Hello,

We equip small turning shops and technical schools. They keep asking for a way to move parts between a lathe, a bench and a pallet without buying a large robot. Please design a floor-standing overhead gantry with two level axes, delivered as mechanics only. We add the servo motors, lifting ram, gripper, controls and fence. We expect to sell 30 a year.

The carriage carries 50 kg, ram and tool included, at 1 m/s with 1 m/s² of acceleration. It needs a working travel of at least 2.6 m by 2.0 m, with its tool face at least 1.4 m above the floor. It should return to a place within ±0.1 mm. Under a 700 N proof load at the worst spot it may drop by 1 mm at most. Each axis covers about 1,500 km a year, for ten years. If the controls fail, it must survive running into the end of its travel at full speed with the load on.

It may take up 4.4 m by 3.2 m of floor and 2.0 m of height, before our motors go on. Benches 3.0 m wide and 1.0 m high must roll in from the long side. Our fitters have hand tools and a 200 kg hoist, and they set M16 anchors in a concrete floor.

Our motors give 2.4 N m (7.2 at peak) at 3,000 rpm and have their encoders built in. Their shaft is 19 mm thick and 40 mm long, with a 70 mm pilot and four M6 screws on a 90 mm circle. Our tools take M8 screws. Our controls read 24 V switches, and after power-up the machine must find its own zero.

The rooms are dry but dusty. Our customers own plain machines, so wearing parts should come from catalogues and be changed with hand tools. This is a mid-priced machine, and price counts for more than looks.

**Design reasoning**

## What moves, and what it costs in force

I allow 11 kg for the carriage with its drive and 167 kg for the bridge with its end carriages. The buyer's motors, about 3 kg each, are left out. With 50 kg of payload, 228 kg moves on the X axis (along the side beams) and 61 kg on Y (along the bridge). At 1 m/s² that is 228 N and 61 N, plus friction. The harder cases are the 1 mm drop, the 0.2 mm band of position and the run into the end stops.

## Layout

| Choice | Taken | Alternative | Why it loses |
|---|---|---|---|
| Support | bridge on two side beams and four posts | arm reaching out 2.0 m, same tube | 700 N at its tip gives FL³/3EI = 1.8 mm |
| Beam | steel tube | aluminium tube, same section | a third of the stiffness: 2.2 mm |
| Tube's position | lying, 152.4 wide | upright, 101.6 wide | nearly twice as stiff, but two rails, a rack and a pinion need 148 mm of width |
| Drive | rack and pinion | ball screw, 2.9 m long, 28 mm core, 20 mm lead | needs 3,000 rpm; whips at about 400, or 900 with clamped ends |
| X drive | a motor at each end of the bridge | one motor and a 3.7 m cross shaft | a 30 mm shaft sags 16 mm under its own weight, so it needs bearings between |

The posts stand 3,700 x 2,550 mm apart. The bridge's stop blocks are 3,470 mm apart. The 436 mm carriage plate, two buffers and two strikers leave 2,941 mm between buffers. The X axis has 2,231 mm.

## Keeping the drop under a millimetre

All three beams are 152.4 x 101.6 x 6.35 mm tube, with I = 4.9 million mm⁴.

- Bridge: 700 × 3,700³ / (48 × 210,000 × 4.9 million) = 0.72 mm.
- Side beams: 350 N each over 2,550 mm adds 0.12 mm.
- Carriage plate, if it rests freely on its blocks: 700 × 262³ / (48 × 70,000 × 49,500) = 0.08 mm.
- Together: 0.92 mm. Half the wall would give 1.3 mm in the bridge alone.

The posts are 127 mm square tube. Even as four bare cantilevers they sway only 0.03 mm under 228 N. Braces at 30 degrees stiffen each side frame against the end stops. Two ties join the left and right posts; without them only the posts' feet and the bridge, on its rails, would hold the sides apart. The ties' undersides are 1,120 mm up, so benches pass below.

## Straight rails on a welded beam

A welded tube is neither flat nor straight. Milling a whole beam needs a long portal mill, which a run of 30 doesn't pay for. Instead, each beam gets two steel strips, clamped face down on a flat table while the tube is welded on over shims. The tube's errors end in the welds. After stress relief and straightening, 0.46 mm is ground off the seats.

One strip carries a rib, 14 mm wide and 3.5 mm high. The master rail lies against one flank and the racks against the other, so the two are parallel. The second rail is set by running the carriage along before its screws are tightened.

Each carriage has four long size 20 blocks, 262 mm apart along the rail. Their nearest screws are then 106 mm from the bridge's middle, clear of its seat, which reaches 100 mm. At 140 mm apart they would all lie under it, and the hoist would have to lift the bridge off to change a block. The pinion stands 205 mm back, 6 mm clear of the rear blocks. One plate serves all three carriages. The sagging bridge twists its ends, and I estimate 1.9 kN on the worst X block. With a load factor of 1.5, life is (21.2 / 2.85)³ × 50 = about 20,600 km.

## From motor to rack

A 30-tooth, module 2 helical pinion moves 200 mm a turn. At 3,000 rpm, 1 m/s needs 10:1.

| Axis | Needed at a pinion, before friction | Available |
|---|---|---|
| X, payload at one end | 137 kg × 1 m/s² × 0.032 m = 4.4 N m | 23 N m |
| Y | 61 kg × 1 m/s² × 0.032 m = 2.0 N m | 23 N m |

At motor peak a pinion pushes 2,190 N. Its radial load is then 2,350 N and its thrust 777 N, within the 2,500 and 800 N ordered. But both act at once, 44 mm out from the gearbox's face, which its maker must confirm. The peak torque of 70 N m exceeds the gearbox's 50 N m rating, so the buyer should limit it in the drives.

The motors' encoders can't see play behind them. The gearbox may have 8 arcmin, which is 0.074 mm at the rack, and the mesh is set to 0.10 mm at most: 0.17 mm in all. To set the mesh, each gearbox plate slides 1 mm either way in slots, pushed by an M6 screw.

Y has the short gearbox, which saves 33 mm of height and 1.7 kg on the carriage. Its output bearings stand close together, so they are an angular contact pair, back to back.

## Running into the end

The limit sensors trip at least 70 mm before the buffers. Stopping there from 1 m/s takes 7.1 m/s², or 1.6 kN on X. Two gearboxes at their rated 50 N m give 3.1 kN.

If that fails, 40 mm polyurethane buffers meet steel strikers. The loaded end brings 69 J, and a pushing motor adds 39 J over 18 mm. The buffer takes 130 J, which leaves 22 J for the motors' own mass and spin. I estimate a peak of 19 kN. A 12 mm dowel carries it at 168 MPa in shear, but presses on the tube's wall with 19,000 / (12 × 6.35) = 249 MPa, above S235's yield of 235 MPa, so the hole may be marked. A plate welded on under the stop block would spread the load; it isn't in the model yet.

## Zero, sensors and leads

Each drive has two limits and its own home sensor, so homing also squares the bridge. The steel flags pass 2.2 mm from the sensors. All leads run outside the beams to one box a beam, which has one M12 connector for the cabinet. A bracket and tapped holes await the buyer's cable chains.

## Materials and processes for 30 a year

Nothing here pays for a casting or a press tool.

| Pieces | Material | Process and what it asks |
|---|---|---|
| Posts, beams, ties, braces | S235 tube | sawn, drilled (not the braces), welded, painted; vents for closed tubes |
| Base plates, gussets, pads and their seats, caps | S235 plate | laser; notches clear the welds |
| Beam and bridge seat plates, post tops | S235 plate | laser, the bridge seats also milled; 0.3 mm ground off after welding |
| Master strips | S235 flat | milled in lengths that fit our mill, welded, ground |
| Plain strips | S235 flat | sawn, welded, ground |
| Carriage and gearbox plates, sensor tracks | aluminium 6061-T6 | milled, anodised |
| Stop blocks | S235 bar | sawn, milled, painted |
| Strikers, push tabs, flags, spacers | S235 sheet | laser, zinc plated |
| Chain bracket | stainless 304 | laser, bent |
| Pinion washers | C45 | turned, blackened |

Rails, blocks, racks, pinions, gearboxes, buffers and sensors are bought.

## Assembly and service

Beams are fitted out on trestles. The posts stand first, then come side beams, braces and ties. Until both ties are tight, a push can tip a side frame over on its 265 mm feet, so each post must be held by props fixed to the floor from the moment it stands. The props and their fixings have to be worked out before release. The bridge drops onto two dowels, one in a round hole and one in a slot that takes up 1.5 mm of span error either way. Its right end and the right side beam are tightened after a run from end to end, and then the frame is anchored. Each drive is lowered beside the rack and pushed into mesh. With its screws out it lifts off whole. A sensor comes off with one screw, its clips and its plug. A guide block slides off the end of its rail once its four screws are out; a rear block needs the drive off first, and one on the second rail the striker and the stop block.

## Check against the brief

- **Travel between limits:** met, 2,799 x 2,081 mm.
- **Tool face height:** met, 1,599 mm.
- **Overall size:** met, 3,997 x 2,855 x 1,732 mm.
- **Benches:** met, 3,435 mm between feet and 1,120 mm under the ties.
- **Hoist:** met; the fitted bridge is the heaviest lift, at about 145 kg.
- **Payload, speed, acceleration:** met by calculation; at most 4.4 of 23 N m before friction, and 1 m/s at 3,000 rpm.
- **Drop under 700 N:** to be tested; 0.92 mm calculated for a load over the carriage's centre, without the guides' own give.
- **±0.1 mm:** to be tested; play uses 0.17 of 0.20 mm.
- **15,000 km:** to be tested; estimate 20,600 km for the guide blocks, none made for the drives, whose life must be worked out with their makers before release.
- **Full-speed end stop:** to be tested, once the dowels have their plates and the braces' joints and the anchors are worked out for the 19 kN; after one, inspect the dowels and the braces' screwed joints, which may slip.
- **Motors:** they fit, but their peak must be held to about 5 N m for the gearboxes' sake.
- **M8 tools, M16 anchors, 24 V, own zero:** met, with four M8 holes at 40 x 80 mm, 18 mm anchor holes, 24 V sensors and a home sensor for each drive.
- **Catalogue parts and hand tools:** met for drives, buffers, sensors, the Y guides and the X guide blocks. Not shown for the X rails: how the bridge is held while one is changed has to be worked out.
- **Standing the posts safely:** missed; their props and fixings have to be worked out, and the model doesn't have them.
- **Dust:** to be tested; blocks have wipers, but rails and racks lie open. If they suffer, they need covers, which aren't drawn.
- **Price:** not costed; the bought parts and our own work have to be priced before release.

The weak spot in making it is the straightening. A beam must come within about 0.3 mm before grinding, because only 0.46 mm is there to remove.

design.py (build123d, millimetres) builds the pieces and their assembly, and ends with product, the parts list, where each made piece names the folder of its shop programs. Its other words: bodies: what moves as one, the first standing still; joins: how the copies of a body hold; joints: a tree, each at 0 in the pose drawn; stops: copies that meet at the end of a range; couples: gears, screws, belts and cables; cables: drawn only; order: each copy with the way it comes from, and how far; show: about six seconds of the product at work; carries: the load of its use; yearly: how many are made in a year; spec: the ratings, loads, sizes and flows of such a product; tools: tool points with their payload; tolerances: datums, sizes and fits that matter, by piece. Part 1 of 3:

FILE: design.py
import math

from build123d import *


# ---------------------------------------------------------------- standard sizes
PITCH = {4: 0.7, 5: 0.8, 6: 1.0, 8: 1.25, 10: 1.5, 12: 1.75}  # ISO metric coarse
TAP_DRILL = {4: 3.3, 5: 4.2, 6: 5.0, 8: 6.8, 10: 8.5, 12: 10.2}
CLEAR = {4: 4.5, 5: 5.5, 6: 6.6, 8: 9.0, 10: 11.0, 12: 13.5}  # ISO 273 medium
COARSE = {8: 10.0, 10: 12.0}  # ISO 273 coarse, where weldments meet
COUNTERBORE = {4: 8.0, 5: 10.0, 6: 11.0}
CAP_HEAD = {4: (7, 3), 5: (8.5, 4), 6: (10, 5), 8: (13, 6), 10: (16, 8), 12: (18, 10)}  # ISO 4762: head, key
FLAT_WASHER = {6: (6.4, 12, 1.6), 8: (8.4, 16, 1.6), 10: (10.5, 20, 2)}  # ISO 7089: bore, outside, thickness
WASHER_H = {d: sizes[2] for d, sizes in FLAT_WASHER.items()}
DOWEL_L, DOWEL_GRIP, DOWEL_PLAY = 24, 0.02, 0.03  # ISO 2338 m6; the hole that keeps a dowel is reamed under, the one that it locates over
EDGE = 0.5  # broken edges and lead-ins
LOW = (Align.CENTER, Align.CENTER, Align.MIN)
HIGH = (Align.CENTER, Align.CENTER, Align.MAX)

# ---------------------------------------------------------------- frame
SPAN_X, SPAN_Y = 3700, 2550  # post centres
# Tubes and plates have the nearest inch sizes that the shop stocks
BASE, BASE_T, BASE_R = 265, 15.88, 5
ANCHOR_PITCH, ANCHOR_D = 200, 18  # for the buyer's M16 anchors, over levelling shims; the gantry runs only when anchored
POST, POST_R, POST_L = 127, 10, 1231
POST_WALL = 6.35
POST_VENT_D = 16  # in the base plate, under the post: lets the air out while the post is welded shut
GUSSET_T, GUSSET_NOTCH = 12.7, 10  # the notch clears the post's weld
FOOT_GUSSET_W, FOOT_GUSSET_H, FOOT_GUSSET_TOP, FOOT_GUSSET_KNEE = 67, 142, 48, 56
HEAD_GUSSET_W, HEAD_GUSSET_H, HEAD_GUSSET_TIP = 62, 118, 16
SKIM = 0.3  # seat plates are welded clamped to a flat table and then ground, where a portal mill would cut them
SEAT_W, SEAT_L, SEAT_STOCK, SEAT_R = 230, 260, 19.05, 4  # post top plate and beam seat plate
SEAT_T = SEAT_STOCK - SKIM
SEAT_BOLTS = (196, 200)

BEAM_W, BEAM_H, BEAM_R = 152.4, 101.6, 12.7
BEAM_WALL = 6.35
BEAM_VENT_D = 4  # in the underside, drilled before the caps are welded on and open during stress relief
# A beam's two seat strips are clamped face down on a flat table, against a straight fence. The straightened tube is welded on them over shims,
# so that its crown, twist and bow end in the welds. After stress relief and straightening the seats are ground, where a portal mill would cut deeper
STRIP_STOCK, STRIP_H = 4.763, 4.3
BEAM_DROP = STRIP_H + BEAM_H  # from the rail seat to the beam's underside
SIDE_BEAM_L, BRIDGE_L = 2800, 3843
CAP_T, CAP_INSET = 4.76, 1.2  # the inset takes the corner weld
BRIDGE_SEAT_W, BRIDGE_SEAT_L, BRIDGE_SEAT_STOCK = 160, 200, 12.7
BRIDGE_SEAT_T = BRIDGE_SEAT_STOCK - SKIM
BRIDGE_FLOAT = 1.5  # each way along the bridge, at its right end, for the error of the frame's span

PAD_T, PAD_R, VENT_D = 7.94, 4, 10
PAD_SEAT_T = 4.76  # welded on under each pad and tapped together with the wall
PAD_TOP = PAD_SEAT_T + PAD_T
BRACE, BRACE_R, BRACE_ANGLE, BRACE_RISE = 63.5, 6, 30, 486
BRACE_PAD, BRACE_BOLTS = (106, 200), (80, 165)
TIE, TIE_R, TIE_Z = 76.2, 6, 1158
TIE_PAD, TIE_BOLTS = (120, 150), (80, 114)
LIGHT_WALL, TIE_VENT_D = 3.175, 4  # braces and ties

POST_TOP_Z = BASE_T + POST_L + SEAT_T
BEAM_UNDER_Z = POST_TOP_Z + SEAT_T
X_SEAT_Z = BEAM_UNDER_Z + BEAM_DROP
BRACE_Z = BEAM_UNDER_Z - PAD_TOP - BRACE_RISE
BRACE_L = BRACE_RISE / math.sin(math.radians(BRACE_ANGLE))
BRACE_REACH = POST / 2 + PAD_TOP + BRACE_RISE / math.tan(math.radians(BRACE_ANGLE))
TIE_L = SPAN_X + TIE_PAD[0] - 2 * CAP_T

# ---------------------------------------------------------------- the axis module: x across a beam, y along it, z = 0 on the rail seat
RAIL_W, RAIL_H, RAIL_WAIST, RAIL_PITCH, RAIL_HOLE, RAIL_HEAD, RAIL_SINK = 20, 17.5, 14.6, 60, 6, 9.5, 8.5  # profile rail 20
RAIL_GAUGE = 128  # leaves room for rack and pinion between the blocks
X_RAIL_L, Y_RAIL_L, Y_RAIL_MID = 2780, 3520, -15
BLOCK_W, BLOCK_H, BLOCK_GAP, BLOCK_L, BLOCK_STEEL_L = 44, 30, 4.6, 92.2, 65.2  # long blocks, which bear the end moments of the sagging bridge
BLOCK_BOLTS, BLOCK_THREAD_L, BLOCK_PLAY = (32, 50), 6, 0.05
RETURN_D, RETURN_POINTS = 5, [(x, z) for x in (-16, 16) for z in (9, 16)]  # ball returns
BLOCK_PORT_Z, GREASE_WAY_D = 24, 3  # for a grease nipple M6
EXTENSION_L, EXTENSION_FLATS = 80, 8  # brings a rear block's nipple out from under the carriage plate

MODULE, PRESSURE_ANGLE, TOOTH_PITCH, BACKLASH = 2, 20, 20 / 3, 0.08  # helical rack, 200 mm a pinion turn
HELIX = math.acos(math.pi * MODULE / TOOTH_PITCH)
FACE_ANGLE = math.atan(math.tan(math.radians(PRESSURE_ANGLE)) / math.cos(HELIX))  # pressure angle in the plane of rotation
RACK, RACK_BACK_X, RACK_HOLE_X, RACK_HOLE_PITCH, RACK_SINK, RACK_DOWEL_D = 24, -40, 8, 125, 7, 6
RACK_LONG, RACK_SHORT = 1000, 600  # the short one is bought cut to length
X_RACK_START, X_RACK_LONGS = -1270, 2
Y_RACK_START, Y_RACK_LONGS = -1835, 3
PINION_TEETH, PINION_W, PINION_Z, PINION_HUB_D = 30, 25, 2, 40
PINION_R = PINION_TEETH * TOOTH_PITCH / (2 * math.pi)
PINION_X = RACK_BACK_X + RACK - MODULE + PINION_R
WASHER_D, WASHER_T, WASHER_SINK_D, WASHER_GAP = 32, 6, 18, 0.5  # the gap lets the washer clamp the pinion
WASHER_SCREW_Z = WASHER_T - (WASHER_SINK_D - 2.24 * 8) / 2  # an ISO 10642 M8 head, seated

# The master rail and the racks' backs lie against the two flanks of one rib; the second rail is set parallel by running the carriage along.
STRIP_EDGE, MASTER_STRIP_W, PLAIN_STRIP_W, X_STRIP_L, Y_STRIP_L = 75, 57.15, 22.225, 2790, 3700
RIB_XS, RIB_H = ((RAIL_W - RAIL_GAUGE) / 2, RACK_BACK_X), 3.5
RIB_ROOT, FOOT_CHAMFER = 0.5, 1.2  # the wheel runs out at the rib's root, which the chamfers of rail and rack clear
X_STRIP_JOINTS, Y_STRIP_JOINTS = (-30,), (-585, 555)  # the rib is rough milled before welding, in lengths that fit the mill

PLATE_W, PLATE_T, PLATE_FRONT, PLATE_BACK, PLATE_CORNER = 176, 15, -181, 255, 3
PLATE_TOP = BLOCK_H + PLATE_T
BLOCK_YS, BLOCK_SINK = (-131, 131), 6.5  # the screws lie clear of the bridge's seat, so that a block is changed with the bridge in place
LEDGE_X, LEDGE_W, LEDGE_H, LEDGE_YS = (BLOCK_W - RAIL_GAUGE) / 2, 8, 3, (-169, 169)  # under the plate: the master rail's blocks lie against it
MOUNT_BOLTS, TOOL_BOLTS, MOUNT_DOWEL_D, MOUNT_DOWEL_X = (120, 178), (40, 80), 8, -20  # bridge seat on X, tool face on Y
GREASE_AT = (RACK_BACK_X + RACK - MODULE, PLATE_BACK - 10)  # a nipple in the plate's rear edge feeds an outlet over the rack's teeth
DRIVE_Y, DRIVE_OPENING_D = 205, 76
DRIVE_PLATE_W, DRIVE_PLATE_L, DRIVE_PLATE_T, DRIVE_BOLTS, DRIVE_SINK = 136, 100, 12, (110, 44), 6.5
MESH_SET = 1  # each way in the slots, to set the backlash
MESH_BACK = 4.5  # with its screws out, a drive slides so far back and lifts past the rack
TAB_W, TAB_H, TAB_T, TAB_BOLTS = 34, 28, 6.35, 16  # push tab that sets the backlash
SIDE_HOLE_Z, SIDE_THREAD_L = BLOCK_H + PLATE_T / 2, 9
PUSH_Z = PLATE_TOP + DRIVE_PLATE_T / 2

STOP_H, STOP_L, STOP_W, STOP_T, STOP_X = 60.325, 50.8, 66, 25.4, 18  # from flat bar; it stands on the tube, between the strips
STOP_FOOT_T, STOP_BOLT_XS, STOP_BOLTS_Y = 13, (-25, -12.5, 12.5, 25), 17  # the foot keeps a knock from prising the block off
STOP_DOWEL_D, STOP_DOWEL_Y = 12, 13  # takes the buffer's force in shear
BUMPER_D, BUMPER_L, BUMPER_Z, BUMPER_BASE_T, BUMPER_STUD_L = 40, 40, 35, 2, 23  # stops the loaded bridge from 1 m/s in 15 mm, or in 18 with the motors pushing
STRIKER_W, STRIKER_T, STRIKER_BOLTS, STRIKER_SINK_D = 50, 6.35, 32, 9.4  # on each end of a carriage, to meet the buffer's whole face
STRIKER_SCREW_Z = STRIKER_T - (STRIKER_SINK_D - 2.24 * 4) / 2  # an ISO 10642 M4 head, seated
X_STOPS, Y_STOPS = (-1380, 1380), (-1715, 1755)  # inner faces of the stop blocks

TRACK_L, TRACK_W, TRACK_T, TRACK_Z, TRACK_BOLTS = 260, 12.7, 7.938, -37, 246
TRACK_MOUTH, TRACK_SLOT, TRACK_LIP, TRACK_SLOT_H = 4.763, 7.6, 1.6, 3.2  # T-slot for M4 square nuts
TRACK_FLOOR = TRACK_T - TRACK_LIP - TRACK_SLOT_H
X_TRACKS, Y_TRACKS = (-852, 1245), (1645, -1305)  # along the beam
X_SENSORS, Y_SENSORS = (-962, -855, 1350), (1725, 1620, -1305)  # near limit, home, far limit
SENSOR_L, SENSOR_W, SENSOR_T, SENSOR_NOSE, SENSOR_BOLT, SENSOR_SINK = 28, 12, 8, 6, 12, 4.2
SLOT_NUT, SLOT_NUT_T = 7, 2.2  # DIN 562 M4
FLAG_Y, FLAG_W, FLAG_T, FLAG_BOLTS = 122, 22, 3.04, 10
BLADE_L, BLADE_H = 231, 12  # keeps a limit tripped from 70 before the buffer to the end of the buffer's stroke
FLAG_SPACER_T = 6.35  # the mild steel blade passes 2.2 from sensors that switch surely to 3.2
LEAD_D, LEAD_DROP, LEAD_Z = 4, 40, -88  # a lead turns down so far from its sensor, and runs along the beam at this height
X_CROSSING, X_REAR_CLIP = 1100, 1210  # the left beam's rear lead passes the seat plate before it crosses under the beam
X_CLIPS, Y_CLIPS = range(900, -601, -300), range(-1150, 1251, 300)  # along the far limit's lead
X_BOX, Y_BOX, BOX_Z, BOX_EARTH = -732, 1490, -62, 90  # sensor box, and from it to the M6 earth screw, on a spot kept free of paint
BOX_L, BOX_W, BOX_T, BOX_BOLTS, BOX_SINK, PORT_PITCH = 116, 26, 15, 104, 4.5, 18
BRACKET_Y, BRACKET_W, BRACKET_T, BRACKET_TOP, BRACKET_REACH, BRACKET_BOLTS = 154, 56, 4.76, 132, 76, 26
CHAIN_BOLT_XS, CHAIN_BOLT_PITCH = (40, 64), 30  # for the buyer's cable chain
X_TRAY_PITCH, X_TRAY_COUNT, X_TRAY_Z = 430, 6, -65  # tapped for the buyer's chain trays
Y_TRAYS, Y_TRAY_BOLTS, Y_TRAY_Z = (-1090, 950), (62, 60), -52
CLIP_W, CLIP_T, CLIP_BEND, CLIP_HOLE, CLIP_REACH, CLIP_END = 10, 1.2, 1, 4.4, 10, 15  # nylon P-clip 4
CLIP_EYE, CLIP_LEGS = CLIP_T + LEAD_D / 2, 2 * CLIP_T + 0.2

# ---------------------------------------------------------------- planetary gearbox, 90 frame: z = 0 on its output face
GB, GB_CORNER_D, GB_FLANGE_R = 90, 114, 6
GB_LONG, GB_SHORT = 95, 62  # housings on X and on Y
GB_PILOT_D, GB_PILOT_L, GB_BOLT_CIRCLE, GB_THREAD_L = 80, 10, 100, 14
GB_COLLAR, GB_WAIST, GB_FLANGE, GB_WAIST_D = 20, 19, 20, 78  # motor adapter, from below
MOTOR_PILOT_D, MOTOR_PILOT_L, MOTOR_BOLT_CIRCLE, MOTOR_SHAFT_D, MOTOR_SHAFT_L = 70, 4, 90, 19, 40  # 80-frame servo
SHAFT_D, SHAFT_END, SHAFT_SHOULDER, SHAFT_THREAD_L = 22, -46, -12, 19
KEY, KEY_L, KEY_SHAFT_DEPTH, KEY_HUB_DEPTH = 6, 25, 3.5, 2.8  # DIN 6885 A
GEAR_MODULE, SUN, PLANET, RING, GEAR_SHIFT, GEAR_PLAY = 0.7, 12, 48, 108, 0.35, 0.015
GB_BACKLASH, NEEDLE_PLAY = 8, 0.01  # arcmin at the output, at most, since the encoders sit on the motors; the needles' play on their pins counts toward it
GEAR_W, GEAR_DROP, CHEEK_T, CARRIER_D = 15, 22, 5, 70  # the gears begin GEAR_DROP below the housing's top
PLANET_PIN_D, NEEDLE_D, STRUT_D, STRUT_R = 10, 14, 9, 30
BEARING_BORE, BEARING_D, BEARING_W, BALL_D, BALLS, SHOULDER_D = 35, 62, 14, 8, 11, 56  # 6007 and the bore of its shoulders
ANGULAR_BALLS, ANGULAR_LIP = 16, 0.2  # 7007 A, 30 degrees: a pair back to back carries the overhung pinion in the short housing
SHAFT_RING_D, SHAFT_RING_T, SHAFT_RING_W, BORE_RING_D, BORE_RING_T, BORE_RING_W, RING_PLAY = 33, 1.5, 3.9, 65, 2, 5.5, 0.1  # DIN 471 35 and DIN 472 62
SHIM_D, SHIM_T = 45, 0.5  # DIN 988, chosen to leave the output shaft no end play
SPIGOT_D, SPIGOT_L, SPIGOT_WALL, INPUT_BEARING_Z, INPUT_SEAL_Z = 80, 3, 3, 3, 20
SEAL_W, SEAL_LIP_GRIP, SEAL_RIM_GRIP = 7, 0.5, 0.15
INPUT_D, HUB_D, HUB_L, HUB_Z, HUB_SLIT, KEY_HOLE_D = 40, 46, 18, 36, 1.5, 8
RATIO = 1 + RING / SUN
PLANET_R = GEAR_MODULE * (SUN + PLANET) / 2
ADAPTER_H = GB_COLLAR + GB_WAIST + GB_FLANGE
GEARBOX_Z = PLATE_TOP + DRIVE_PLATE_T
WASHER_Z = GEARBOX_Z + SHAFT_END - WASHER_GAP - WASHER_T
KEY_Z = (SHAFT_END + SHAFT_SHOULDER) / 2
CLAMP_X, CLAMP_Y, CLAMP_Z, CLAMP_SCREW_L = 5, -15, HUB_Z + HUB_L / 2, 16  # seat and length of the hub's clamp screw
PIN_L = GEAR_W + 2 * EDGE + 2 * CHEEK_T

# ---------------------------------------------------------------- pose and travel
BRIDGE_AT, CARRIAGE_AT = -85, -115  # each along its own beam
Y_SEAT_Z = X_SEAT_Z + PLATE_TOP + BRIDGE_SEAT_T + BEAM_DROP
STOP_GAP = BUMPER_L + STRIKER_T  # from a stop block to the carriage plate, as the buffer touches
X_RANGE = (X_STOPS[0] + STOP_GAP - PLATE_FRONT - BRIDGE_AT, X_STOPS[1] - STOP_GAP - PLATE_BACK - BRIDGE_AT)
Y_RANGE = (CARRIAGE_AT + PLATE_BACK + STOP_GAP - Y_STOPS[1], CARRIAGE_AT + PLATE_FRONT - STOP_GAP - Y_STOPS[0])


# ================================================================ patterns
def grid(pitch_x, pitch_y, x=0, y=0):
    """Four points round (x, y)."""
    return [(x + i * pitch_x / 2, y + j * pitch_y / 2) for i in (-1, 1) for j in (-1, 1)]


def row(pitch, count, middle=0):
    return [middle + (k - (count - 1) / 2) * pitch for k in range(count)]


def on_circle(d):
    """Four points on the diagonals of a bolt circle."""
    return grid(d / math.sqrt(2), d / math.sqrt(2))


def rail_holes(length, middle=0):
    return row(RAIL_PITCH, length // RAIL_PITCH + 1, middle)


def rack_holes(length):
    return [(k + 0.5) * RACK_HOLE_PITCH for k in range(round(length / RACK_HOLE_PITCH))]


def rack_run(start, longs):
    """Start and length of each rack on a beam: whole lengths, then a short one."""
    return [(start + k * RACK_LONG, RACK_LONG if k < longs else RACK_SHORT) for k in range(longs + 1)]


def rack_points(run):
    return [(RACK_BACK_X + RACK_HOLE_X, start + y) for start, length in run for y in rack_holes(length)]


def master_lengths(length, joints, rail, racks):
    """Start, end and tapped holes of each length of a master strip."""
    ends = (-length / 2, *joints, length / 2)
    return [(a, b, [(Plane.XY, "tap", size, [p for p in points if a < p[1] < b]) for size, points in ((5, rail), (6, racks))]) for a, b in zip(ends, ends[1:])]


def stop_points(stops, points):
    """Points of a stop block's foot, at both ends of a beam."""
    return [(STOP_X + inward(stop) * x, stop + inward(stop) * y) for stop in stops for x, y in points]


def track_points(tracks, side):
    return [(side * y, TRACK_Z) for middle in tracks for y in row(TRACK_BOLTS, 2, middle)]


def inward(y):
    """The way from y to the beam's middle."""
    return -1 if y > 0 else 1


def drop(y):
    """Where the lead of a sensor at y turns down."""
    return y + inward(y) * LEAD_DROP


def clip_points(ys, side):
    """The screws of clips on a lead that runs along a beam's face."""
    return [(side * y, LEAD_Z + CLIP_REACH) for y in ys]


def crossing_points(ys):
    """The screws of clips on leads that cross under a beam."""
    return [(0, CLIP_REACH - y) for y in ys]


def box_points(y, side):
    return [(side * u, BOX_Z) for u in row(BOX_BOLTS, 2, y)]


def earth_point(y, side):
    return (side * (y + inward(y) * BOX_EARTH), BOX_Z)


def side_face(side, half_width, z=0):
    """The upright face at x = side * half_width, seen from outside: u to the right, v up."""
    return Plane((side * half_width, 0, z), (0, side, 0), (side, 0, 0))


def end_face(side, half_width, z=0):
    """The upright face at y = side * half_width, seen from outside: u to the right, v up."""
    return Plane((0, side * half_width, z), (-side, 0, 0), (0, side, 0))


RAIL_XS = row(RAIL_GAUGE, 2)
X_RAIL_ROWS = [[(x, y) for y in rail_holes(X_RAIL_L)] for x in RAIL_XS]  # master rail, second rail
Y_RAIL_ROWS = [[(x, y) for y in rail_holes(Y_RAIL_L, Y_RAIL_MID)] for x in RAIL_XS]
X_RAIL_POINTS, Y_RAIL_POINTS = sum(X_RAIL_ROWS, []), sum(Y_RAIL_ROWS, [])
X_RACKS, Y_RACKS = rack_run(X_RACK_START, X_RACK_LONGS), rack_run(Y_RACK_START, Y_RACK_LONGS)
BEAM_PLUS, BEAM_MINUS = side_face(1, BEAM_W / 2), side_face(-1, BEAM_W / 2)
BEAM_TOP, BEAM_UNDER = Plane.XY.offset(-STRIP_H), Plane((0, 0, -BEAM_DROP), (1, 0, 0), (0, 0, -1))
BLOCK_POINTS = [point for x in RAIL_XS for y in BLOCK_YS for point in grid(*BLOCK_BOLTS, x, y)]
MOUNT_DOWELS = [(MOUNT_DOWEL_X, y) for y in row(MOUNT_BOLTS[1], 2)]
SEAT_SLOT_AT, SEAT_DOWEL_AT = MOUNT_DOWELS  # in the bridge seat, which lies face down
SEAT_HOLE_D = 8 + 2 * BRIDGE_FLOAT
DRIVE_POINTS = grid(*DRIVE_BOLTS, PINION_X, DRIVE_Y)
OPENING_AT = (PINION_X + (MESH_BACK - MESH_SET) / 2, DRIVE_Y)
STOP_SCREWS, STOP_DOWEL = [(x, STOP_BOLTS_Y) for x in STOP_BOLT_XS], [(0, STOP_DOWEL_Y)]
STRIKER_SCREWS = [(u, SIDE_HOLE_Z - BUMPER_Z) for u in row(STRIKER_BOLTS, 2)]
FLAG_SCREWS = [(u, 0) for u in row(FLAG_BOLTS, 2)]
X_CROSSINGS, Y_CROSSINGS = [*map(drop, X_SENSORS[:2]), X_CROSSING], [*map(drop, Y_SENSORS)]
X_FRONT_CLIP = (X_CROSSINGS[0] + X_CROSSINGS[1]) / 2
PLATE_PLUS, PLATE_MINUS = side_face(1, PLATE_W / 2, SIDE_HOLE_Z), side_face(-1, PLATE_W / 2, SIDE_HOLE_Z)
PLATE_ENDS = {-1: end_face(-1, -PLATE_FRONT, SIDE_HOLE_Z), 1: end_face(1, PLATE_BACK, SIDE_HOLE_Z)}

# Holes through a tube's wall: face, kind, size, points
POST_HOLES = [
    (end_face(-1, POST / 2, TIE_Z - BASE_T), "tap", 10, grid(*TIE_BOLTS)),
    (end_face(1, POST / 2, BRACE_Z - BASE_T), "tap", 8, grid(*BRACE_BOLTS)),
]
TIE_HOLES = [(Plane((0, 0, -TIE / 2), (1, 0, 0), (0, 0, -1)), "drill", TIE_VENT_D, [(0, 0)])]
BEAM_VENTS = [(BEAM_UNDER, "drill", BEAM_VENT_D, [(0, 0)])]
# One side beam serves left and right, so both of its faces are tapped for sensor tracks.
SIDE_BEAM_HOLES = [
    (BEAM_TOP, "tap", 5, X_RAIL_POINTS),
    (BEAM_TOP, "tap", 6, rack_points(X_RACKS) + stop_points(X_STOPS, STOP_SCREWS)),
    (BEAM_TOP, "ream", STOP_DOWEL_D + DOWEL_PLAY, stop_points(X_STOPS, STOP_DOWEL)),
    (BEAM_UNDER, "tap", 8, [p for y in row(SPAN_Y - 2 * BRACE_REACH, 2) for p in grid(*BRACE_BOLTS, 0, y)]),
    (BEAM_UNDER, "tap", 4, crossing_points(X_CROSSINGS)),
    (BEAM_PLUS, "tap", 4, track_points(X_TRACKS, 1) + clip_points([X_REAR_CLIP], 1)),
    (BEAM_PLUS, "tap", 6, [(u, X_TRAY_Z) for u in row(X_TRAY_PITCH, X_TRAY_COUNT)]),
    (BEAM_MINUS, "tap", 4, track_points(X_TRACKS, -1) + clip_points([X_REAR_CLIP, *X_CLIPS, X_FRONT_CLIP], -1) + box_points(X_BOX, -1)),
    (BEAM_MINUS, "tap", 6, [earth_point(X_BOX, -1)]),
]
BRIDGE_HOLES = [
    (BEAM_TOP, "tap", 5, Y_RAIL_POINTS),
    (BEAM_TOP, "tap", 6, rack_points(Y_RACKS) + stop_points(Y_STOPS, STOP_SCREWS)),
    (BEAM_TOP, "ream", STOP_DOWEL_D + DOWEL_PLAY, stop_points(Y_STOPS, STOP_DOWEL)),
    (BEAM_UNDER, "tap", 4, crossing_points(Y_CROSSINGS)),
    (BEAM_MINUS, "tap", 4, track_points(Y_TRACKS, -1)),
    (BEAM_MINUS, "tap", 6, [p for u in Y_TRAYS for p in grid(*Y_TRAY_BOLTS, u, Y_TRAY_Z)]),
    (BEAM_PLUS, "tap", 4, clip_points(Y_CLIPS, 1) + box_points(Y_BOX, 1)),
    (BEAM_PLUS, "tap", 6, [earth_point(Y_BOX, 1)]),
]
# Holes through the seat strips, tapped in line with the tube's wall
X_MASTERS = master_lengths(X_STRIP_L, X_STRIP_JOINTS, X_RAIL_ROWS[0], rack_points(X_RACKS))  # front, rear
Y_MASTERS = master_lengths(Y_STRIP_L, Y_STRIP_JOINTS, Y_RAIL_ROWS[0], rack_points(Y_RACKS))  # right, middle, left
X_PLAIN_HOLES, Y_PLAIN_HOLES = [(Plane.XY, "tap", 5, X_RAIL_ROWS[1])], [(Plane.XY, "tap", 5, Y_RAIL_ROWS[1])]
# Blind tapped holes in the carriage plate's edges: push tab, chain bracket, a flag on either side, strikers, and the rack's grease nipple
PLATE_EDGE_HOLES = [
    (PLATE_PLUS, "tap", 5, [(u, 0) for u in row(TAB_BOLTS, 2, DRIVE_Y) + row(BRACKET_BOLTS, 2, BRACKET_Y)]),
    (PLATE_PLUS, "tap", 4, [(u, 0) for u in row(FLAG_BOLTS, 2, FLAG_Y)]),
    (PLATE_MINUS, "tap", 4, [(u, 0) for u in row(FLAG_BOLTS, 2, -FLAG_Y)]),
    *[(face, "tap", 4, [(u, 0) for u in row(STRIKER_BOLTS, 2, -end * STOP_X)]) for end, face in PLATE_ENDS.items()],
    (PLATE_ENDS[1], "tap", 6, [(-GREASE_AT[0], 0)]),
]

FOOT_GUSSET_OUTLINE = [(GUSSET_NOTCH, 0), (FOOT_GUSSET_W, 0), (FOOT_GUSSET_W, FOOT_GUSSET_KNEE), (FOOT_GUSSET_TOP, FOOT_GUSSET_H), (0, FOOT_GUSSET_H), (0, GUSSET_NOTCH)]
HEAD_GUSSET_OUTLINE = [(GUSSET_NOTCH, 0), (HEAD_GUSSET_W, 0), (HEAD_GUSSET_W, HEAD_GUSSET_TIP), (HEAD_GUSSET_TIP, HEAD_GUSSET_H), (0, HEAD_GUSSET_H), (0, GUSSET_NOTCH)]
BLADE_V, BLADE_END = TRACK_Z - SIDE_HOLE_Z, BLADE_L - FLAG_W / 2
FLAG_OUTLINE = [
    (-FLAG_W / 2, BLADE_V - BLADE_H / 2), (BLADE_END, BLADE_V - BLADE_H / 2), (BLADE_END, BLADE_V + BLADE_H / 2),
    (FLAG_W / 2, BLADE_V + BLADE_H / 2), (FLAG_W / 2, PLATE_T / 2), (-FLAG_W / 2, PLATE_T / 2),
]


# ================================================================ shared features
def tube_section(width, height, radius, wall):
    with BuildSketch() as section:
        RectangleRounded(width, height, radius)
        RectangleRounded(width - 2 * wall, height - 2 * wall, radius - wall, mode=Mode.SUBTRACT)
    return section.sketch


def wall_holes(groups, wall):
    for face, _, size, points in groups:
        with Locations(face):
            with Locations(*points):
                Hole(size / 2, 1.5 * wall)


def drilled_depth(size):
    """Depth of the full diameter for a blind thread in the plate's edge."""
    return SIDE_THREAD_L + 3 * PITCH[size]


def flat_plate(width, length, thickness, radius, holes=()):
    """A plate on z = 0; holes: (diameter, points)."""
    with BuildPart() as plate:
        with BuildSketch():
            RectangleRounded(width, length, radius)
        extrude(amount=thickness)
        for d, points in holes:
            with Locations(*points):
                Hole(d / 2)
    return plate.part


def gusset(outline):
    with BuildPart() as plate:
        with BuildSketch():
            Polygon(*outline, align=None)
        extrude(amount=GUSSET_T)
    return plate.part


def beam_tube(length, holes):
    with BuildPart() as tube:
        with BuildSketch(Plane.XZ):
            with Locations((0, BEAM_H / 2 - BEAM_DROP)):
                add(tube_section(BEAM_W, BEAM_H, BEAM_R, BEAM_WALL))
        extrude(amount=length / 2, both=True)
        wall_holes(BEAM_VENTS + holes, BEAM_WALL)
    return tube.part


def master_strip(start, end, holes):
    """The seat of the master rail and the racks, with the rib between them."""
    with BuildPart() as strip:
        with BuildSketch(Plane.XZ.offset(-end)):
            with Locations((-STRIP_EDGE, 0)):
                Rectangle(MASTER_STRIP_W, STRIP_H, align=(Align.MIN, Align.MAX))
            with Locations((sum(RIB_XS) / 2, 0)):
                Rectangle(RIB_XS[1] - RIB_XS[0], RIB_H, align=(Align.CENTER, Align.MIN))
                Rectangle(RIB_XS[1] - RIB_XS[0] + 2 * RIB_ROOT, RIB_ROOT, align=(Align.CENTER, Align.MIN))
        extrude(amount=end - start)
        wall_holes(holes, STRIP_H)
    return strip.part


def plain_strip(length, holes):
    with BuildPart() as strip:
        with Locations((STRIP_EDGE, 0)):
            Box(PLAIN_STRIP_W, length, STRIP_H, align=(Align.MAX, Align.CENTER, Align.MAX))
        wall_holes(holes, STRIP_H)
    return strip.part


def gear_outline(teeth, pitch_r, root_r, tip_r, thickness, angle, turn=0.0):
    """Involute teeth, one of them turn degrees from +x; thickness on the pitch circle."""
    base_r = pitch_r * math.cos(angle)
    involute = lambda r: math.tan(a := math.acos(min(base_r / r, 1))) - a
    half = lambda r: thickness / (2 * pitch_r) + involute(pitch_r) - involute(r)
    polar = lambda r, a: (r * math.cos(a), r * math.sin(a))
    foot_r = max(base_r, root_r)
    radii = (foot_r, (foot_r + tip_r) / 2, tip_r)
    step = 2 * math.pi / teeth
    with BuildSketch() as outline:
        with BuildLine():
            for k in range(teeth):
                middle = math.radians(turn) + k * step
                for side in (-1, 1):
                    ThreePointArc(*[polar(r, middle + side * half(r)) for r in radii])
                    if root_r < foot_r:
                        Line(*[polar(r, middle + side * half(foot_r)) for r in (root_r, foot_r)])
                Line(*[polar(tip_r, middle + side * half(tip_r)) for side in (-1, 1)])
                Line(polar(root_r, middle + half(foot_r)), polar(root_r, middle + step - half(foot_r)))
        make_face()
    return outline.sketch


def stage_gear(teeth, shift, turn=0.0, inner=False):
    """A gear of the planetary stage; inner gives the room inside the ring gear."""
    angle, r = math.radians(PRESSURE_ANGLE), GEAR_MODULE * teeth / 2
    below, above, play = (1, 1.25, GEAR_PLAY) if inner else (1.25, 1, -GEAR_PLAY)
    thickness = GEAR_MODULE * (math.pi / 2 + 2 * shift * math.tan(angle)) + play
    return gear_outline(teeth, r, r + GEAR_MODULE * (shift - below), r + GEAR_MODULE * (shift + above), thickness, angle, turn)


# ================================================================ welded frame
def make_base_plate():
    return flat_plate(BASE, BASE, BASE_T, BASE_R, [(ANCHOR_D, grid(ANCHOR_PITCH, ANCHOR_PITCH)), (POST_VENT_D, [(0, 0)])])


def make_post_tube():
    with BuildPart() as tube:
        extrude(tube_section(POST, POST, POST_R, POST_WALL), POST_L)
        wall_holes(POST_HOLES, POST_WALL)
    return tube.part


def make_foot_gusset():
    return gusset(FOOT_GUSSET_OUTLINE)


def make_head_gusset():
    return gusset(HEAD_GUSSET_OUTLINE)


def make_post_top_plate():
    return flat_plate(SEAT_W, SEAT_L, SEAT_T, SEAT_R, [(12, grid(*SEAT_BOLTS))])


def make_beam_seat_plate():
    return flat_plate(SEAT_W, SEAT_L, SEAT_T, SEAT_R, [(CLEAR[12], grid(*SEAT_BOLTS))])


def make_bridge_seat_plate():
    """The left carriage's dowel stands in the round hole, the right one's in the slot."""
    holes = [(SEAT_HOLE_D, grid(*MOUNT_BOLTS)), (MOUNT_DOWEL_D + DOWEL_PLAY, [SEAT_DOWEL_AT])]
    with BuildPart() as seat:
        add(flat_plate(BRIDGE_SEAT_W, BRIDGE_SEAT_L, BRIDGE_SEAT_T, SEAT_R, holes))
        with BuildSketch():
            with Locations(SEAT_SLOT_AT):
                SlotCenterToCenter(2 * BRIDGE_FLOAT, MOUNT_DOWEL_D + DOWEL_PLAY)
        extrude(amount=BRIDGE_SEAT_T, mode=Mode.SUBTRACT)
    return seat.part


def make_side_beam_tube():
    return beam_tube(SIDE_BEAM_L, SIDE_BEAM_HOLES)


def make_bridge_tube():
    return beam_tube(BRIDGE_L, BRIDGE_HOLES)


def make_x_front_master_strip():
    return master_strip(*X_MASTERS[0])


def make_x_rear_master_strip():
    return master_strip(*X_MASTERS[1])


def make_x_plain_strip():
    return plain_strip(X_STRIP_L, X_PLAIN_HOLES)


def make_y_right_master_strip():
    return master_strip(*Y_MASTERS[0])


def make_y_middle_master_strip():
    return master_strip(*Y_MASTERS[1])


def make_y_left_master_strip():
    return master_strip(*Y_MASTERS[2])


def make_y_plain_strip():
    return plain_strip(Y_STRIP_L, Y_PLAIN_HOLES)


def make_beam_cap():
    return flat_plate(BEAM_W - 2 * CAP_INSET, BEAM_H - 2 * CAP_INSET, CAP_T, BEAM_R - CAP_INSET)


def make_brace_tube():
    with BuildPart() as tube:
        with BuildSketch(Plane.YZ.offset(-BRACE)):
            add(tube_section(BRACE, BRACE, BRACE_R, LIGHT_WALL))
        extrude(amount=BRACE_L + 2 * BRACE)
        split(bisect_by=Plane.YZ.rotated((0, BRACE_ANGLE, 0)), keep=Keep.TOP)
        split(bisect_by=Plane((BRACE_L, 0, 0), z_dir=Plane.XY.rotated((0, BRACE_ANGLE, 0)).z_dir), keep=Keep.BOTTOM)
    return tube.part


def make_brace_pad():
    return flat_plate(*BRACE_PAD, PAD_T, PAD_R, [(COARSE[8], grid(*BRACE_BOLTS)), (VENT_D, [(0, 0)])])


def make_brace_seat():
    return flat_plate(*BRACE_PAD, PAD_SEAT_T, PAD_R, [(8, grid(*BRACE_BOLTS))])


def make_tie_tube():
    with BuildPart() as tube:
        with BuildSketch(Plane.YZ):
            add(tube_section(TIE, TIE, TIE_R, LIGHT_WALL))
        extrude(amount=TIE_L / 2, both=True)
        wall_holes(TIE_HOLES, LIGHT_WALL)
    return tube.part


def make_tie_pad():
    return flat_plate(*TIE_PAD, PAD_T, PAD_R, [(COARSE[10], grid(*TIE_BOLTS))])


def make_tie_seat():
    return flat_plate(*TIE_PAD, PAD_SEAT_T, PAD_R, [(10, grid(*TIE_BOLTS))])


def make_tie_cap():
    return flat_plate(TIE - 2 * CAP_INSET, TIE - 2 * CAP_INSET, CAP_T, TIE_R - CAP_INSET)


# ================================================================ carriages, stops and sensor mounts
def make_carriage_plate():
    with BuildPart() as plate:
        with BuildSketch(Plane.XY.offset(BLOCK_H)):
            with Locations((0, (PLATE_FRONT + PLATE_BACK) / 2)):
                RectangleRounded(PLATE_W, PLATE_BACK - PLATE_FRONT, PLATE_CORNER)
            with Locations(OPENING_AT):
                Circle(DRIVE_OPENING_D / 2, mode=Mode.SUBTRACT)
        extrude(amount=PLATE_T)
        chamfer(plate.faces().sort_by(Axis.Z)[-1].edges(), EDGE)
        with Locations((LEDGE_X, LEDGE_YS[0], BLOCK_H)):
            Box(LEDGE_W, LEDGE_YS[1] - LEDGE_YS[0], LEDGE_H, align=(Align.MIN, Align.MIN, Align.MAX))
        with Locations((*GREASE_AT, SIDE_HOLE_Z)):
            Cylinder(GREASE_WAY_D / 2, PLATE_T, align=HIGH, mode=Mode.SUBTRACT)
        with Locations((0, 0, PLATE_TOP)):
            with Locations(*BLOCK_POINTS):
                CounterBoreHole(CLEAR[5] / 2, COUNTERBORE[5] / 2, BLOCK_SINK)
            with Locations(*grid(*MOUNT_BOLTS), *grid(*TOOL_BOLTS), *DRIVE_POINTS):
                Hole(8 / 2)
            with Locations(*MOUNT_DOWELS):
                CounterSinkHole((MOUNT_DOWEL_D - DOWEL_GRIP) / 2, MOUNT_DOWEL_D / 2 + EDGE, counter_sink_angle=90)
        for face, _, size, points in PLATE_EDGE_HOLES:
            with Locations(face):
                with Locations(*points):
                    Hole(size / 2, SIDE_THREAD_L)
                    Hole(TAP_DRILL[size] / 2, drilled_depth(size))
    return plate.part


def make_gearbox_plate():
    """z = 0 is the underside, where the heads of the gearbox screws are sunk."""
    with BuildPart() as plate:
        with BuildSketch():
            RectangleRounded(DRIVE_PLATE_W, DRIVE_PLATE_L, PLATE_CORNER)
            Circle(GB_PILOT_D / 2, mode=Mode.SUBTRACT)
        extrude(amount=DRIVE_PLATE_T)
        chamfer(plate.faces().sort_by(Axis.Z)[-1].edges(), EDGE)
        with BuildSketch():
            with Locations(*grid(*DRIVE_BOLTS)):
                SlotCenterToCenter(2 * MESH_SET, CLEAR[8])
        extrude(amount=DRIVE_PLATE_T, mode=Mode.SUBTRACT)
        with Locations(Rot(180, 0, 0)):
            with Locations(*on_circle(GB_BOLT_CIRCLE)):
                CounterBoreHole(CLEAR[6] / 2, COUNTERBORE[6] / 2, DRIVE_SINK)
    return plate.part


TAB_SCREW_V = SIDE_HOLE_Z - BLOCK_H - TAB_H / 2
TAB_PUSH_V = PUSH_Z - BLOCK_H - TAB_H / 2


def make_push_tab():
    return flat_plate(TAB_W, TAB_H, TAB_T, PLATE_CORNER, [(CLEAR[5], [(u, TAB_SCREW_V) for u in row(TAB_BOLTS, 2)]), (6, [(0, TAB_PUSH_V)])])


def make_pinion_washer():
    with BuildPart() as washer:
        Cylinder(WASHER_D / 2, WASHER_T, align=LOW)
        chamfer(washer.edges().filter_by(GeomType.CIRCLE), EDGE)
        with Locations((0, 0, WASHER_T)):
            CounterSinkHole(CLEAR[8] / 2, WASHER_SINK_D / 2, counter_sink_angle=90)
    return washer.part


def make_stop_block():
    """The buffer's seat lies on y = 0, and the foot runs toward +y."""
    with BuildPart() as block:
        with Locations((0, 0, -STRIP_H)):
            Box(STOP_W, STOP_T, STOP_H, align=(Align.CENTER, Align.MAX, Align.MIN))
            chamfer(block.faces().sort_by(Axis.Z)[-1].edges(), EDGE)
            Box(STOP_W, STOP_L - STOP_T, STOP_FOOT_T, align=(Align.CENTER, Align.MIN, Align.MIN))
        with Locations((0, 0, STOP_FOOT_T - STRIP_H)):
            with Locations(*STOP_SCREWS):
                Hole(CLEAR[6] / 2)
            with Locations(*STOP_DOWEL):
                Hole((STOP_DOWEL_D - DOWEL_GRIP) / 2)
        with Locations(end_face(1, 0, BUMPER_Z)):
            Hole(8 / 2)
    return block.part


def make_striker():
    with BuildPart() as striker:
        add(flat_plate(STRIKER_W, BUMPER_D, STRIKER_T, PLATE_CORNER))
        with Locations(*[(u, v, STRIKER_T) for u, v in STRIKER_SCREWS]):
            CounterSinkHole(CLEAR[4] / 2, STRIKER_SINK_D / 2, counter_sink_angle=90)
    return striker.part


def make_sensor_track():
    with BuildPart() as track:
        with BuildSketch(Plane.YZ):
            Rectangle(TRACK_W, TRACK_T, align=(Align.CENTER, Align.MIN))
            with Locations((0, TRACK_FLOOR)):
                Rectangle(TRACK_SLOT, TRACK_SLOT_H, align=(Align.CENTER, Align.MIN), mode=Mode.SUBTRACT)
                Rectangle(TRACK_MOUTH, TRACK_T, align=(Align.CENTER, Align.MIN), mode=Mode.SUBTRACT)
        extrude(amount=TRACK_L / 2, both=True)
        with Locations(*[(x, 0, TRACK_T) for x in row(TRACK_BOLTS, 2)]):
            CounterBoreHole(CLEAR[4] / 2, TRACK_SLOT / 2, TRACK_T - TRACK_FLOOR)
    return track.part


def make_sensor_flag():
    """Flat, so that it turns over for a carriage's other side; y is up from the screws."""
    with BuildPart() as flag:
        with BuildSketch():
            Polygon(*FLAG_OUTLINE, align=None)
        extrude(amount=FLAG_T)
        with Locations(*FLAG_SCREWS):
            Hole(CLEAR[4] / 2)
    return flag.part


def make_flag_spacer():
    return flat_plate(FLAG_W, PLATE_T, FLAG_SPACER_T, PLATE_CORNER, [(CLEAR[4], FLAG_SCREWS)])


def make_chain_bracket():
    """On the plate's edge: z = 0 on that face, y up from the screws."""
    foot, top = -PLATE_T / 2, BRACKET_TOP - SIDE_HOLE_Z
    with BuildPart() as bracket:
        with BuildSketch(Plane.YZ) as side:
            Polygon((foot, 0), (top, 0), (top, BRACKET_REACH), (top - BRACKET_T, BRACKET_REACH), (top - BRACKET_T, BRACKET_T), (foot, BRACKET_T), align=None)
            for corner, radius in (((top, 0), 2), ((top - BRACKET_T, BRACKET_T), 1)):
                fillet(side.vertices().sort_by_distance((*corner, 0))[0], radius * BRACKET_T)
        extrude(amount=BRACKET_W / 2, both=True)
        with Locations(*[(u, 0) for u in row(BRACKET_BOLTS, 2)]):
            Hole(CLEAR[5] / 2)
        with Locations(*[Pos(u, top, z) * Rot(-90, 0, 0) for u in row(CHAIN_BOLT_PITCH, 2) for z in CHAIN_BOLT_XS]):
            Hole(CLEAR[6] / 2, 2 * BRACKET_T)
    return bracket.part


# ================================================================ bought: guides, racks, pinion, bumper
def rail_section(play=0.0):
    w, waist, h = RAIL_W / 2 + play, RAIL_WAIST / 2 + play, RAIL_H
    half = [(w - FOOT_CHAMFER, 0), (w, FOOT_CHAMFER), (w, 0.45 * h), (waist, 0.58 * h), (waist, 0.68 * h), (w, 0.8 * h), (w, 0.95 * h + play), (w - 0.05 * h, h + play)]
    with BuildSketch(Plane.XZ) as section:
        Polygon(*half, *[(-x, z) for x, z in reversed(half)], align=None)
    return section.sketch


def make_rail(length):
    with BuildPart() as rail:
        extrude(rail_section(), length / 2, both=True)
        with Locations(*[(0, y, RAIL_H) for y in rail_holes(length)]):
            CounterBoreHole(RAIL_HOLE / 2, RAIL_HEAD / 2, RAIL_SINK, RAIL_H)
    return rail.part


def make_guide_block():
    with BuildPart() as block:
        with Locations((0, 0, BLOCK_GAP)):
            Box(BLOCK_W, BLOCK_STEEL_L, BLOCK_H - BLOCK_GAP, align=LOW)
        chamfer(block.edges().filter_by(Axis.Y).group_by(Axis.Z)[-1], EDGE)
        extrude(rail_section(BLOCK_PLAY), BLOCK_L, both=True, mode=Mode.SUBTRACT)
        with Locations(*[(x, y, BLOCK_H) for x, y in grid(*BLOCK_BOLTS)]):
            Hole(5 / 2, BLOCK_THREAD_L + EDGE)
        with BuildSketch(Plane.XZ):
            with Locations(*RETURN_POINTS):
                Circle(RETURN_D / 2)
        extrude(amount=BLOCK_L, both=True, mode=Mode.SUBTRACT)
    return block.part


def make_block_end_caps():
    with BuildPart() as caps:
        with Locations(*[(0, y, BLOCK_GAP) for y in row((BLOCK_L + BLOCK_STEEL_L) / 2, 2)]):
            Box(BLOCK_W - 2 * EDGE, (BLOCK_L - BLOCK_STEEL_L) / 2, BLOCK_H - BLOCK_GAP - 2 * EDGE, align=LOW)
        chamfer(caps.edges().filter_by(Axis.Y).group_by(Axis.Z)[-1], 3 * EDGE)
        extrude(rail_section(2 * BLOCK_PLAY), BLOCK_L, both=True, mode=Mode.SUBTRACT)
        with BuildSketch(Plane.XZ):
            with Locations(*RETURN_POINTS):
                Circle(RETURN_D / 2)
        extrude(amount=BLOCK_STEEL_L / 2, both=True)
        with Locations(end_face(1, BLOCK_L / 2, BLOCK_PORT_Z)):
            Hole(6 / 2, 2 * NIPPLE_DEEP)
    return caps.part


# Grease nipple M6, DIN 71412 A
NIPPLE_D = 6  # thread, major diameter
NIPPLE_DEEP = 5.5  # length of the thread
NIPPLE_AF = 7  # hexagon, across flats
NIPPLE_BODY = 3  # height of the hexagon
NIPPLE_ANGLE = 0  # the head's lean from the thread's axis
NIPPLE_Z = 3  # height at which the head's axis leaves the thread's
NIPPLE_OUT = 0  # along the head's axis to its foot
NIPPLE_HEAD = 6.5  # diameter of the head's bead, which the coupler grips


def make_nipple_nipple():
    lean = math.radians(NIPPLE_ANGLE)
    along = (math.sin(lean), 0, math.cos(lean))
    with BuildPart() as nipple:
        Cylinder(NIPPLE_D / 2, NIPPLE_DEEP, align=(Align.CENTER, Align.CENTER, Align.MAX))
        chamfer(nipple.edges().group_by(Axis.Z)[0], 0.6)
        with BuildSketch():
            RegularPolygon(NIPPLE_AF / 2, 6, major_radius=False, rotation=30)  # a flat faces +x
        extrude(amount=NIPPLE_BODY)
        with BuildSketch(Plane(origin=(0, 0, NIPPLE_Z), x_dir=(along[2], 0, -along[0]), z_dir=(0, -1, 0))):  # half the head
            f = NIPPLE_OUT
            Polygon((0, 0), (3, 0), (3, f), (2.45, f + 1.4), (2.45, f + 2.8), (NIPPLE_HEAD / 2, f + 3.8), (NIPPLE_HEAD / 2, f + 4.9), (1.6, f + 7.5), (0, f + 7.5), align=None)
        revolve(axis=Axis((0, 0, NIPPLE_Z), along))
        with Locations(Plane(origin=(0, 0, NIPPLE_Z), x_dir=(along[2], 0, -along[0]), z_dir=along).offset(NIPPLE_OUT + 7.5)):
            Cylinder(1, 1, mode=Mode.SUBTRACT)
            with Locations((0, 0, -0.9)):
                Sphere(0.9)  # the ball that closes it
        with Locations((0, 0, -NIPPLE_DEEP)):
            Cylinder(1.25, NIPPLE_DEEP + NIPPLE_Z, align=(Align.CENTER, Align.CENTER, Align.MIN), mode=Mode.SUBTRACT)
    return nipple.part


def make_nipple_extension():
    with BuildPart() as extension:
        add(hexagon(EXTENSION_FLATS, EXTENSION_L))
        Cylinder(6 / 2, NIPPLE_DEEP, align=HIGH)
        chamfer(extension.faces().sort_by(Axis.Z)[0].edges(), 0.6)
        with Locations((0, 0, EXTENSION_L)):
            Hole(6 / 2, 2 * NIPPLE_DEEP)
            Hole(GREASE_WAY_D / 2)
    return extension.part

def make_rack(length):
    """Back on x = 0, teeth toward +x; a tooth gap lies on y = 0 at half height. The pin holes stay empty, so that each joint is set to pitch with a gauge rack."""
    line, slope, lean = RACK - MODULE, math.tan(FACE_ANGLE), RACK * math.tan(HELIX)
    gap = lambda x: TOOTH_PITCH / 4 + (x - line) * slope
    root = line - 1.25 * MODULE
    flanks = [(x, k * TOOTH_PITCH + side * gap(x) - lean / 2) for k in range(-2, round(length / TOOTH_PITCH) + 3) for x, side in ((RACK, -1), (root, -1), (root, 1), (RACK, 1))]
    with BuildPart() as rack:
        with BuildSketch():
            Polygon((0, flanks[0][1]), *flanks, (0, flanks[-1][1]), align=None)
        extrude(amount=math.hypot(RACK, lean), dir=(0, lean, RACK))
        Box(3 * RACK, length, 3 * RACK, align=(Align.CENTER, Align.MIN, Align.CENTER), mode=Mode.INTERSECT)
        chamfer(rack.faces().sort_by(Axis.X)[0].edges().filter_by(Axis.Y), FOOT_CHAMFER)
        with Locations(*[(RACK_HOLE_X, y, RACK) for y in rack_holes(length)]):
            CounterBoreHole(7 / 2, COUNTERBORE[6] / 2, RACK_SINK, RACK)
        with Locations(*[(RACK_HOLE_X, y, RACK) for y in (RACK_HOLE_PITCH, length - RACK_HOLE_PITCH)]):
            Hole(RACK_DOWEL_D / 2, RACK)
    return rack.part


def make_pinion():
    """Left-hand helix; z = 0 on the rail seat, with a tooth toward -x at the rack's half height."""
    twist = -math.degrees(math.tan(HELIX) / PINION_R)
    teeth = gear_outline(PINION_TEETH, PINION_R, PINION_R - 1.25 * MODULE, PINION_R + MODULE, TOOTH_PITCH / 2 - BACKLASH, FACE_ANGLE, twist * (PINION_Z - RACK / 2))
    hub_top = GEARBOX_Z + SHAFT_SHOULDER
    with BuildPart() as pinion:
        with Locations((0, 0, PINION_Z)):
            add(Solid.extrude_linear_with_rotation(teeth.face(), (0, 0, 0), (0, 0, PINION_W), twist * PINION_W))
        with Locations((0, 0, hub_top)):
            Cylinder(PINION_HUB_D / 2, hub_top - PINION_Z - PINION_W, align=HIGH)
            CounterSinkHole(SHAFT_D / 2, SHAFT_D / 2 + EDGE, counter_sink_angle=90)
        Cylinder(WASHER_D / 2 + EDGE, WASHER_Z + WASHER_T, align=LOW, mode=Mode.SUBTRACT)
        Box(SHAFT_D / 2 + KEY_HUB_DEPTH, KEY, GEARBOX_Z, align=(Align.MIN, Align.CENTER, Align.MIN), mode=Mode.SUBTRACT)
    return pinion.part


def make_key():
    with BuildPart() as key:
        with BuildSketch():
            SlotOverall(KEY_L, KEY)
        extrude(amount=KEY)
        chamfer(key.faces().sort_by(Axis.Z)[0].edges() + key.faces().sort_by(Axis.Z)[-1].edges(), 0.3)
    return key.part


def make_bumper_stud():
    with BuildPart() as stud:
        Cylinder(BUMPER_D / 2, BUMPER_BASE_T, align=LOW)
        Cylinder(8 / 2, BUMPER_STUD_L, align=HIGH)
        chamfer(stud.faces().sort_by(Axis.Z)[0].edges(), 2 * EDGE)
    return stud.part


def make_bumper():
    with BuildPart() as bumper:
        with Locations((0, 0, BUMPER_BASE_T)):
            Cylinder(BUMPER_D / 2, BUMPER_L - BUMPER_BASE_T, align=LOW)
        fillet(bumper.faces().sort_by(Axis.Z)[-1].edges(), 3)
    return bumper.part


# ================================================================ bought: planetary gearbox
def frame_outline():
    with BuildSketch() as outline:
        Rectangle(GB, GB)
        Circle(GB_CORNER_D / 2, mode=Mode.INTERSECT)
    return outline.sketch


def upper_bearing_z(height):
    return height - GEAR_DROP - CHEEK_T - 4 - BEARING_W


def make_gearbox_housing(height):
    """The ring gear is cut in the housing. The output bearings go in from both ends, against one shoulder."""
    with BuildPart() as housing:
        extrude(frame_outline(), height)
        Cylinder(GB_PILOT_D / 2, GB_PILOT_L, align=HIGH)
        chamfer(housing.faces().sort_by(Axis.Z)[0].edges(), EDGE)
        Hole(SHOULDER_D / 2)
        with Locations((0, 0, BEARING_W)):
            Cylinder(BEARING_D / 2, height, align=HIGH, mode=Mode.SUBTRACT)
        with Locations((0, 0, upper_bearing_z(height))):
            Cylinder(BEARING_D / 2, height, align=LOW, mode=Mode.SUBTRACT)
        with Locations((0, 0, upper_bearing_z(height) + BEARING_W + 1)):
            Cylinder(CARRIER_D / 2 + 1, height, align=LOW, mode=Mode.SUBTRACT)
        with BuildSketch(Plane.XY.offset(height - GEAR_DROP - 1)):
            add(stage_gear(RING, -GEAR_SHIFT, 180 / RING, inner=True))
        extrude(amount=height, mode=Mode.SUBTRACT)
        with Locations((0, 0, height)):
            Hole(SPIGOT_D / 2, SPIGOT_L + EDGE)
        with Locations(*on_circle(GB_BOLT_CIRCLE)):
            Hole(6 / 2, GB_THREAD_L)
    return housing.part


def make_motor_adapter():
    """z = 0 on the housing's top. Bearing, circlip, seal and sun shaft go in from above."""
    with BuildPart() as adapter:
        extrude(frame_outline(), GB_COLLAR)
        Cylinder(GB_WAIST_D / 2, ADAPTER_H, align=LOW)
        with BuildSketch(Plane.XY.offset(ADAPTER_H)):
            RectangleRounded(GB, GB, GB_FLANGE_R)
        extrude(amount=-GB_FLANGE)
        chamfer(adapter.faces().sort_by(Axis.Z)[-1].edges(), 2 * EDGE)
        with BuildSketch():
            Circle(SPIGOT_D / 2)
            Circle(SPIGOT_D / 2 - SPIGOT_WALL, mode=Mode.SUBTRACT)
        extrude(amount=-SPIGOT_L)
        Hole(SHOULDER_D / 2)
        with Locations((0, 0, INPUT_BEARING_Z + BEARING_W)):
            Cylinder(BORE_RING_D / 2, BORE_RING_T + RING_PLAY, align=LOW, mode=Mode.SUBTRACT)
        with Locations((0, 0, ADAPTER_H)):
            Hole(BEARING_D / 2, ADAPTER_H - INPUT_BEARING_Z)
            Hole(MOTOR_PILOT_D / 2, MOTOR_PILOT_L)
            with Locations(*on_circle(MOTOR_BOLT_CIRCLE)):
                Hole(6 / 2, GB_THREAD_L)
        with Locations(end_face(1, GB / 2, CLAMP_Z) * Pos(CLAMP_Y, 0)):  # key hole, on the clamp screw's axis when the hub stands at 90 degrees
            Hole(KEY_HOLE_D / 2, GB / 2)
        with Locations(*[(x, y, GB_COLLAR) for x, y in on_circle(GB_BOLT_CIRCLE)]):
            Hole(COUNTERBORE[6] / 2, 7)
            with Locations((0, 0, -7)):
                Cylinder(CAP_HEAD[6][0] / 2, 6, align=LOW)
    return adapter.part


def ring_groove(z):
    """The room of a shaft circlip whose top lies on z."""
    return Pos(0, 0, z - SHAFT_RING_T - RING_PLAY) * flat_ring(SHAFT_RING_D, BEARING_BORE + 2, SHAFT_RING_T + RING_PLAY)


def make_planet_carrier(height):
    """Output shaft and cage. Its collar and a circlip lock it in both bearings against the helical pinion's thrust; the planets slide in between the struts."""
    lower, upper = height - GEAR_DROP - EDGE, height - GEAR_DROP + GEAR_W + EDGE
    with BuildPart() as carrier:
        with Locations((0, 0, SHAFT_END)):
            Cylinder(SHAFT_D / 2, -SHAFT_END, align=LOW)
        chamfer(carrier.faces().sort_by(Axis.Z)[0].edges(), 2 * EDGE)
        with Locations((0, 0, SHAFT_SHOULDER)):
            Cylinder(BEARING_BORE / 2, lower - SHAFT_SHOULDER, align=LOW)
        add(ring_groove(-SHIM_T), mode=Mode.SUBTRACT)
        with Locations((0, 0, lower)):
            Cylinder(BEARING_BORE / 2 + 3, lower - upper_bearing_z(height) - BEARING_W, align=HIGH)
            Cylinder(CARRIER_D / 2, CHEEK_T, align=HIGH)
            with PolarLocations(STRUT_R, 3, 60):
                Cylinder(STRUT_D / 2, upper - lower, align=LOW)
        with BuildSketch(Plane.XY.offset(upper)):
            Circle(CARRIER_D / 2)
            Circle(PLANET_PIN_D, mode=Mode.SUBTRACT)
        extrude(amount=CHEEK_T)
        with Locations((0, 0, upper + CHEEK_T)):
            with PolarLocations(PLANET_R, 3):
                Hole((PLANET_PIN_D - DOWEL_GRIP) / 2, PIN_L)
        with BuildSketch(Plane((SHAFT_D / 2, 0, KEY_Z), (0, 0, 1), (1, 0, 0))):
            SlotOverall(KEY_L, KEY)
        extrude(amount=-KEY_SHAFT_DEPTH, mode=Mode.SUBTRACT)
        with Locations((0, 0, SHAFT_END)):
            Hole(8 / 2, SHAFT_THREAD_L)
    return carrier.part


def make_planet():
    with BuildPart() as planet:
        extrude(stage_gear(PLANET, -GEAR_SHIFT, 180 / PLANET), GEAR_W)
        Hole(NEEDLE_D / 2)
    return planet.part


def make_needle_bearing():
    with BuildPart() as bearing:
        with BuildSketch():
            Circle(NEEDLE_D / 2)
            Circle((PLANET_PIN_D + NEEDLE_PLAY) / 2, mode=Mode.SUBTRACT)
        extrude(amount=GEAR_W + 2 * EDGE - 0.2)
    return bearing.part
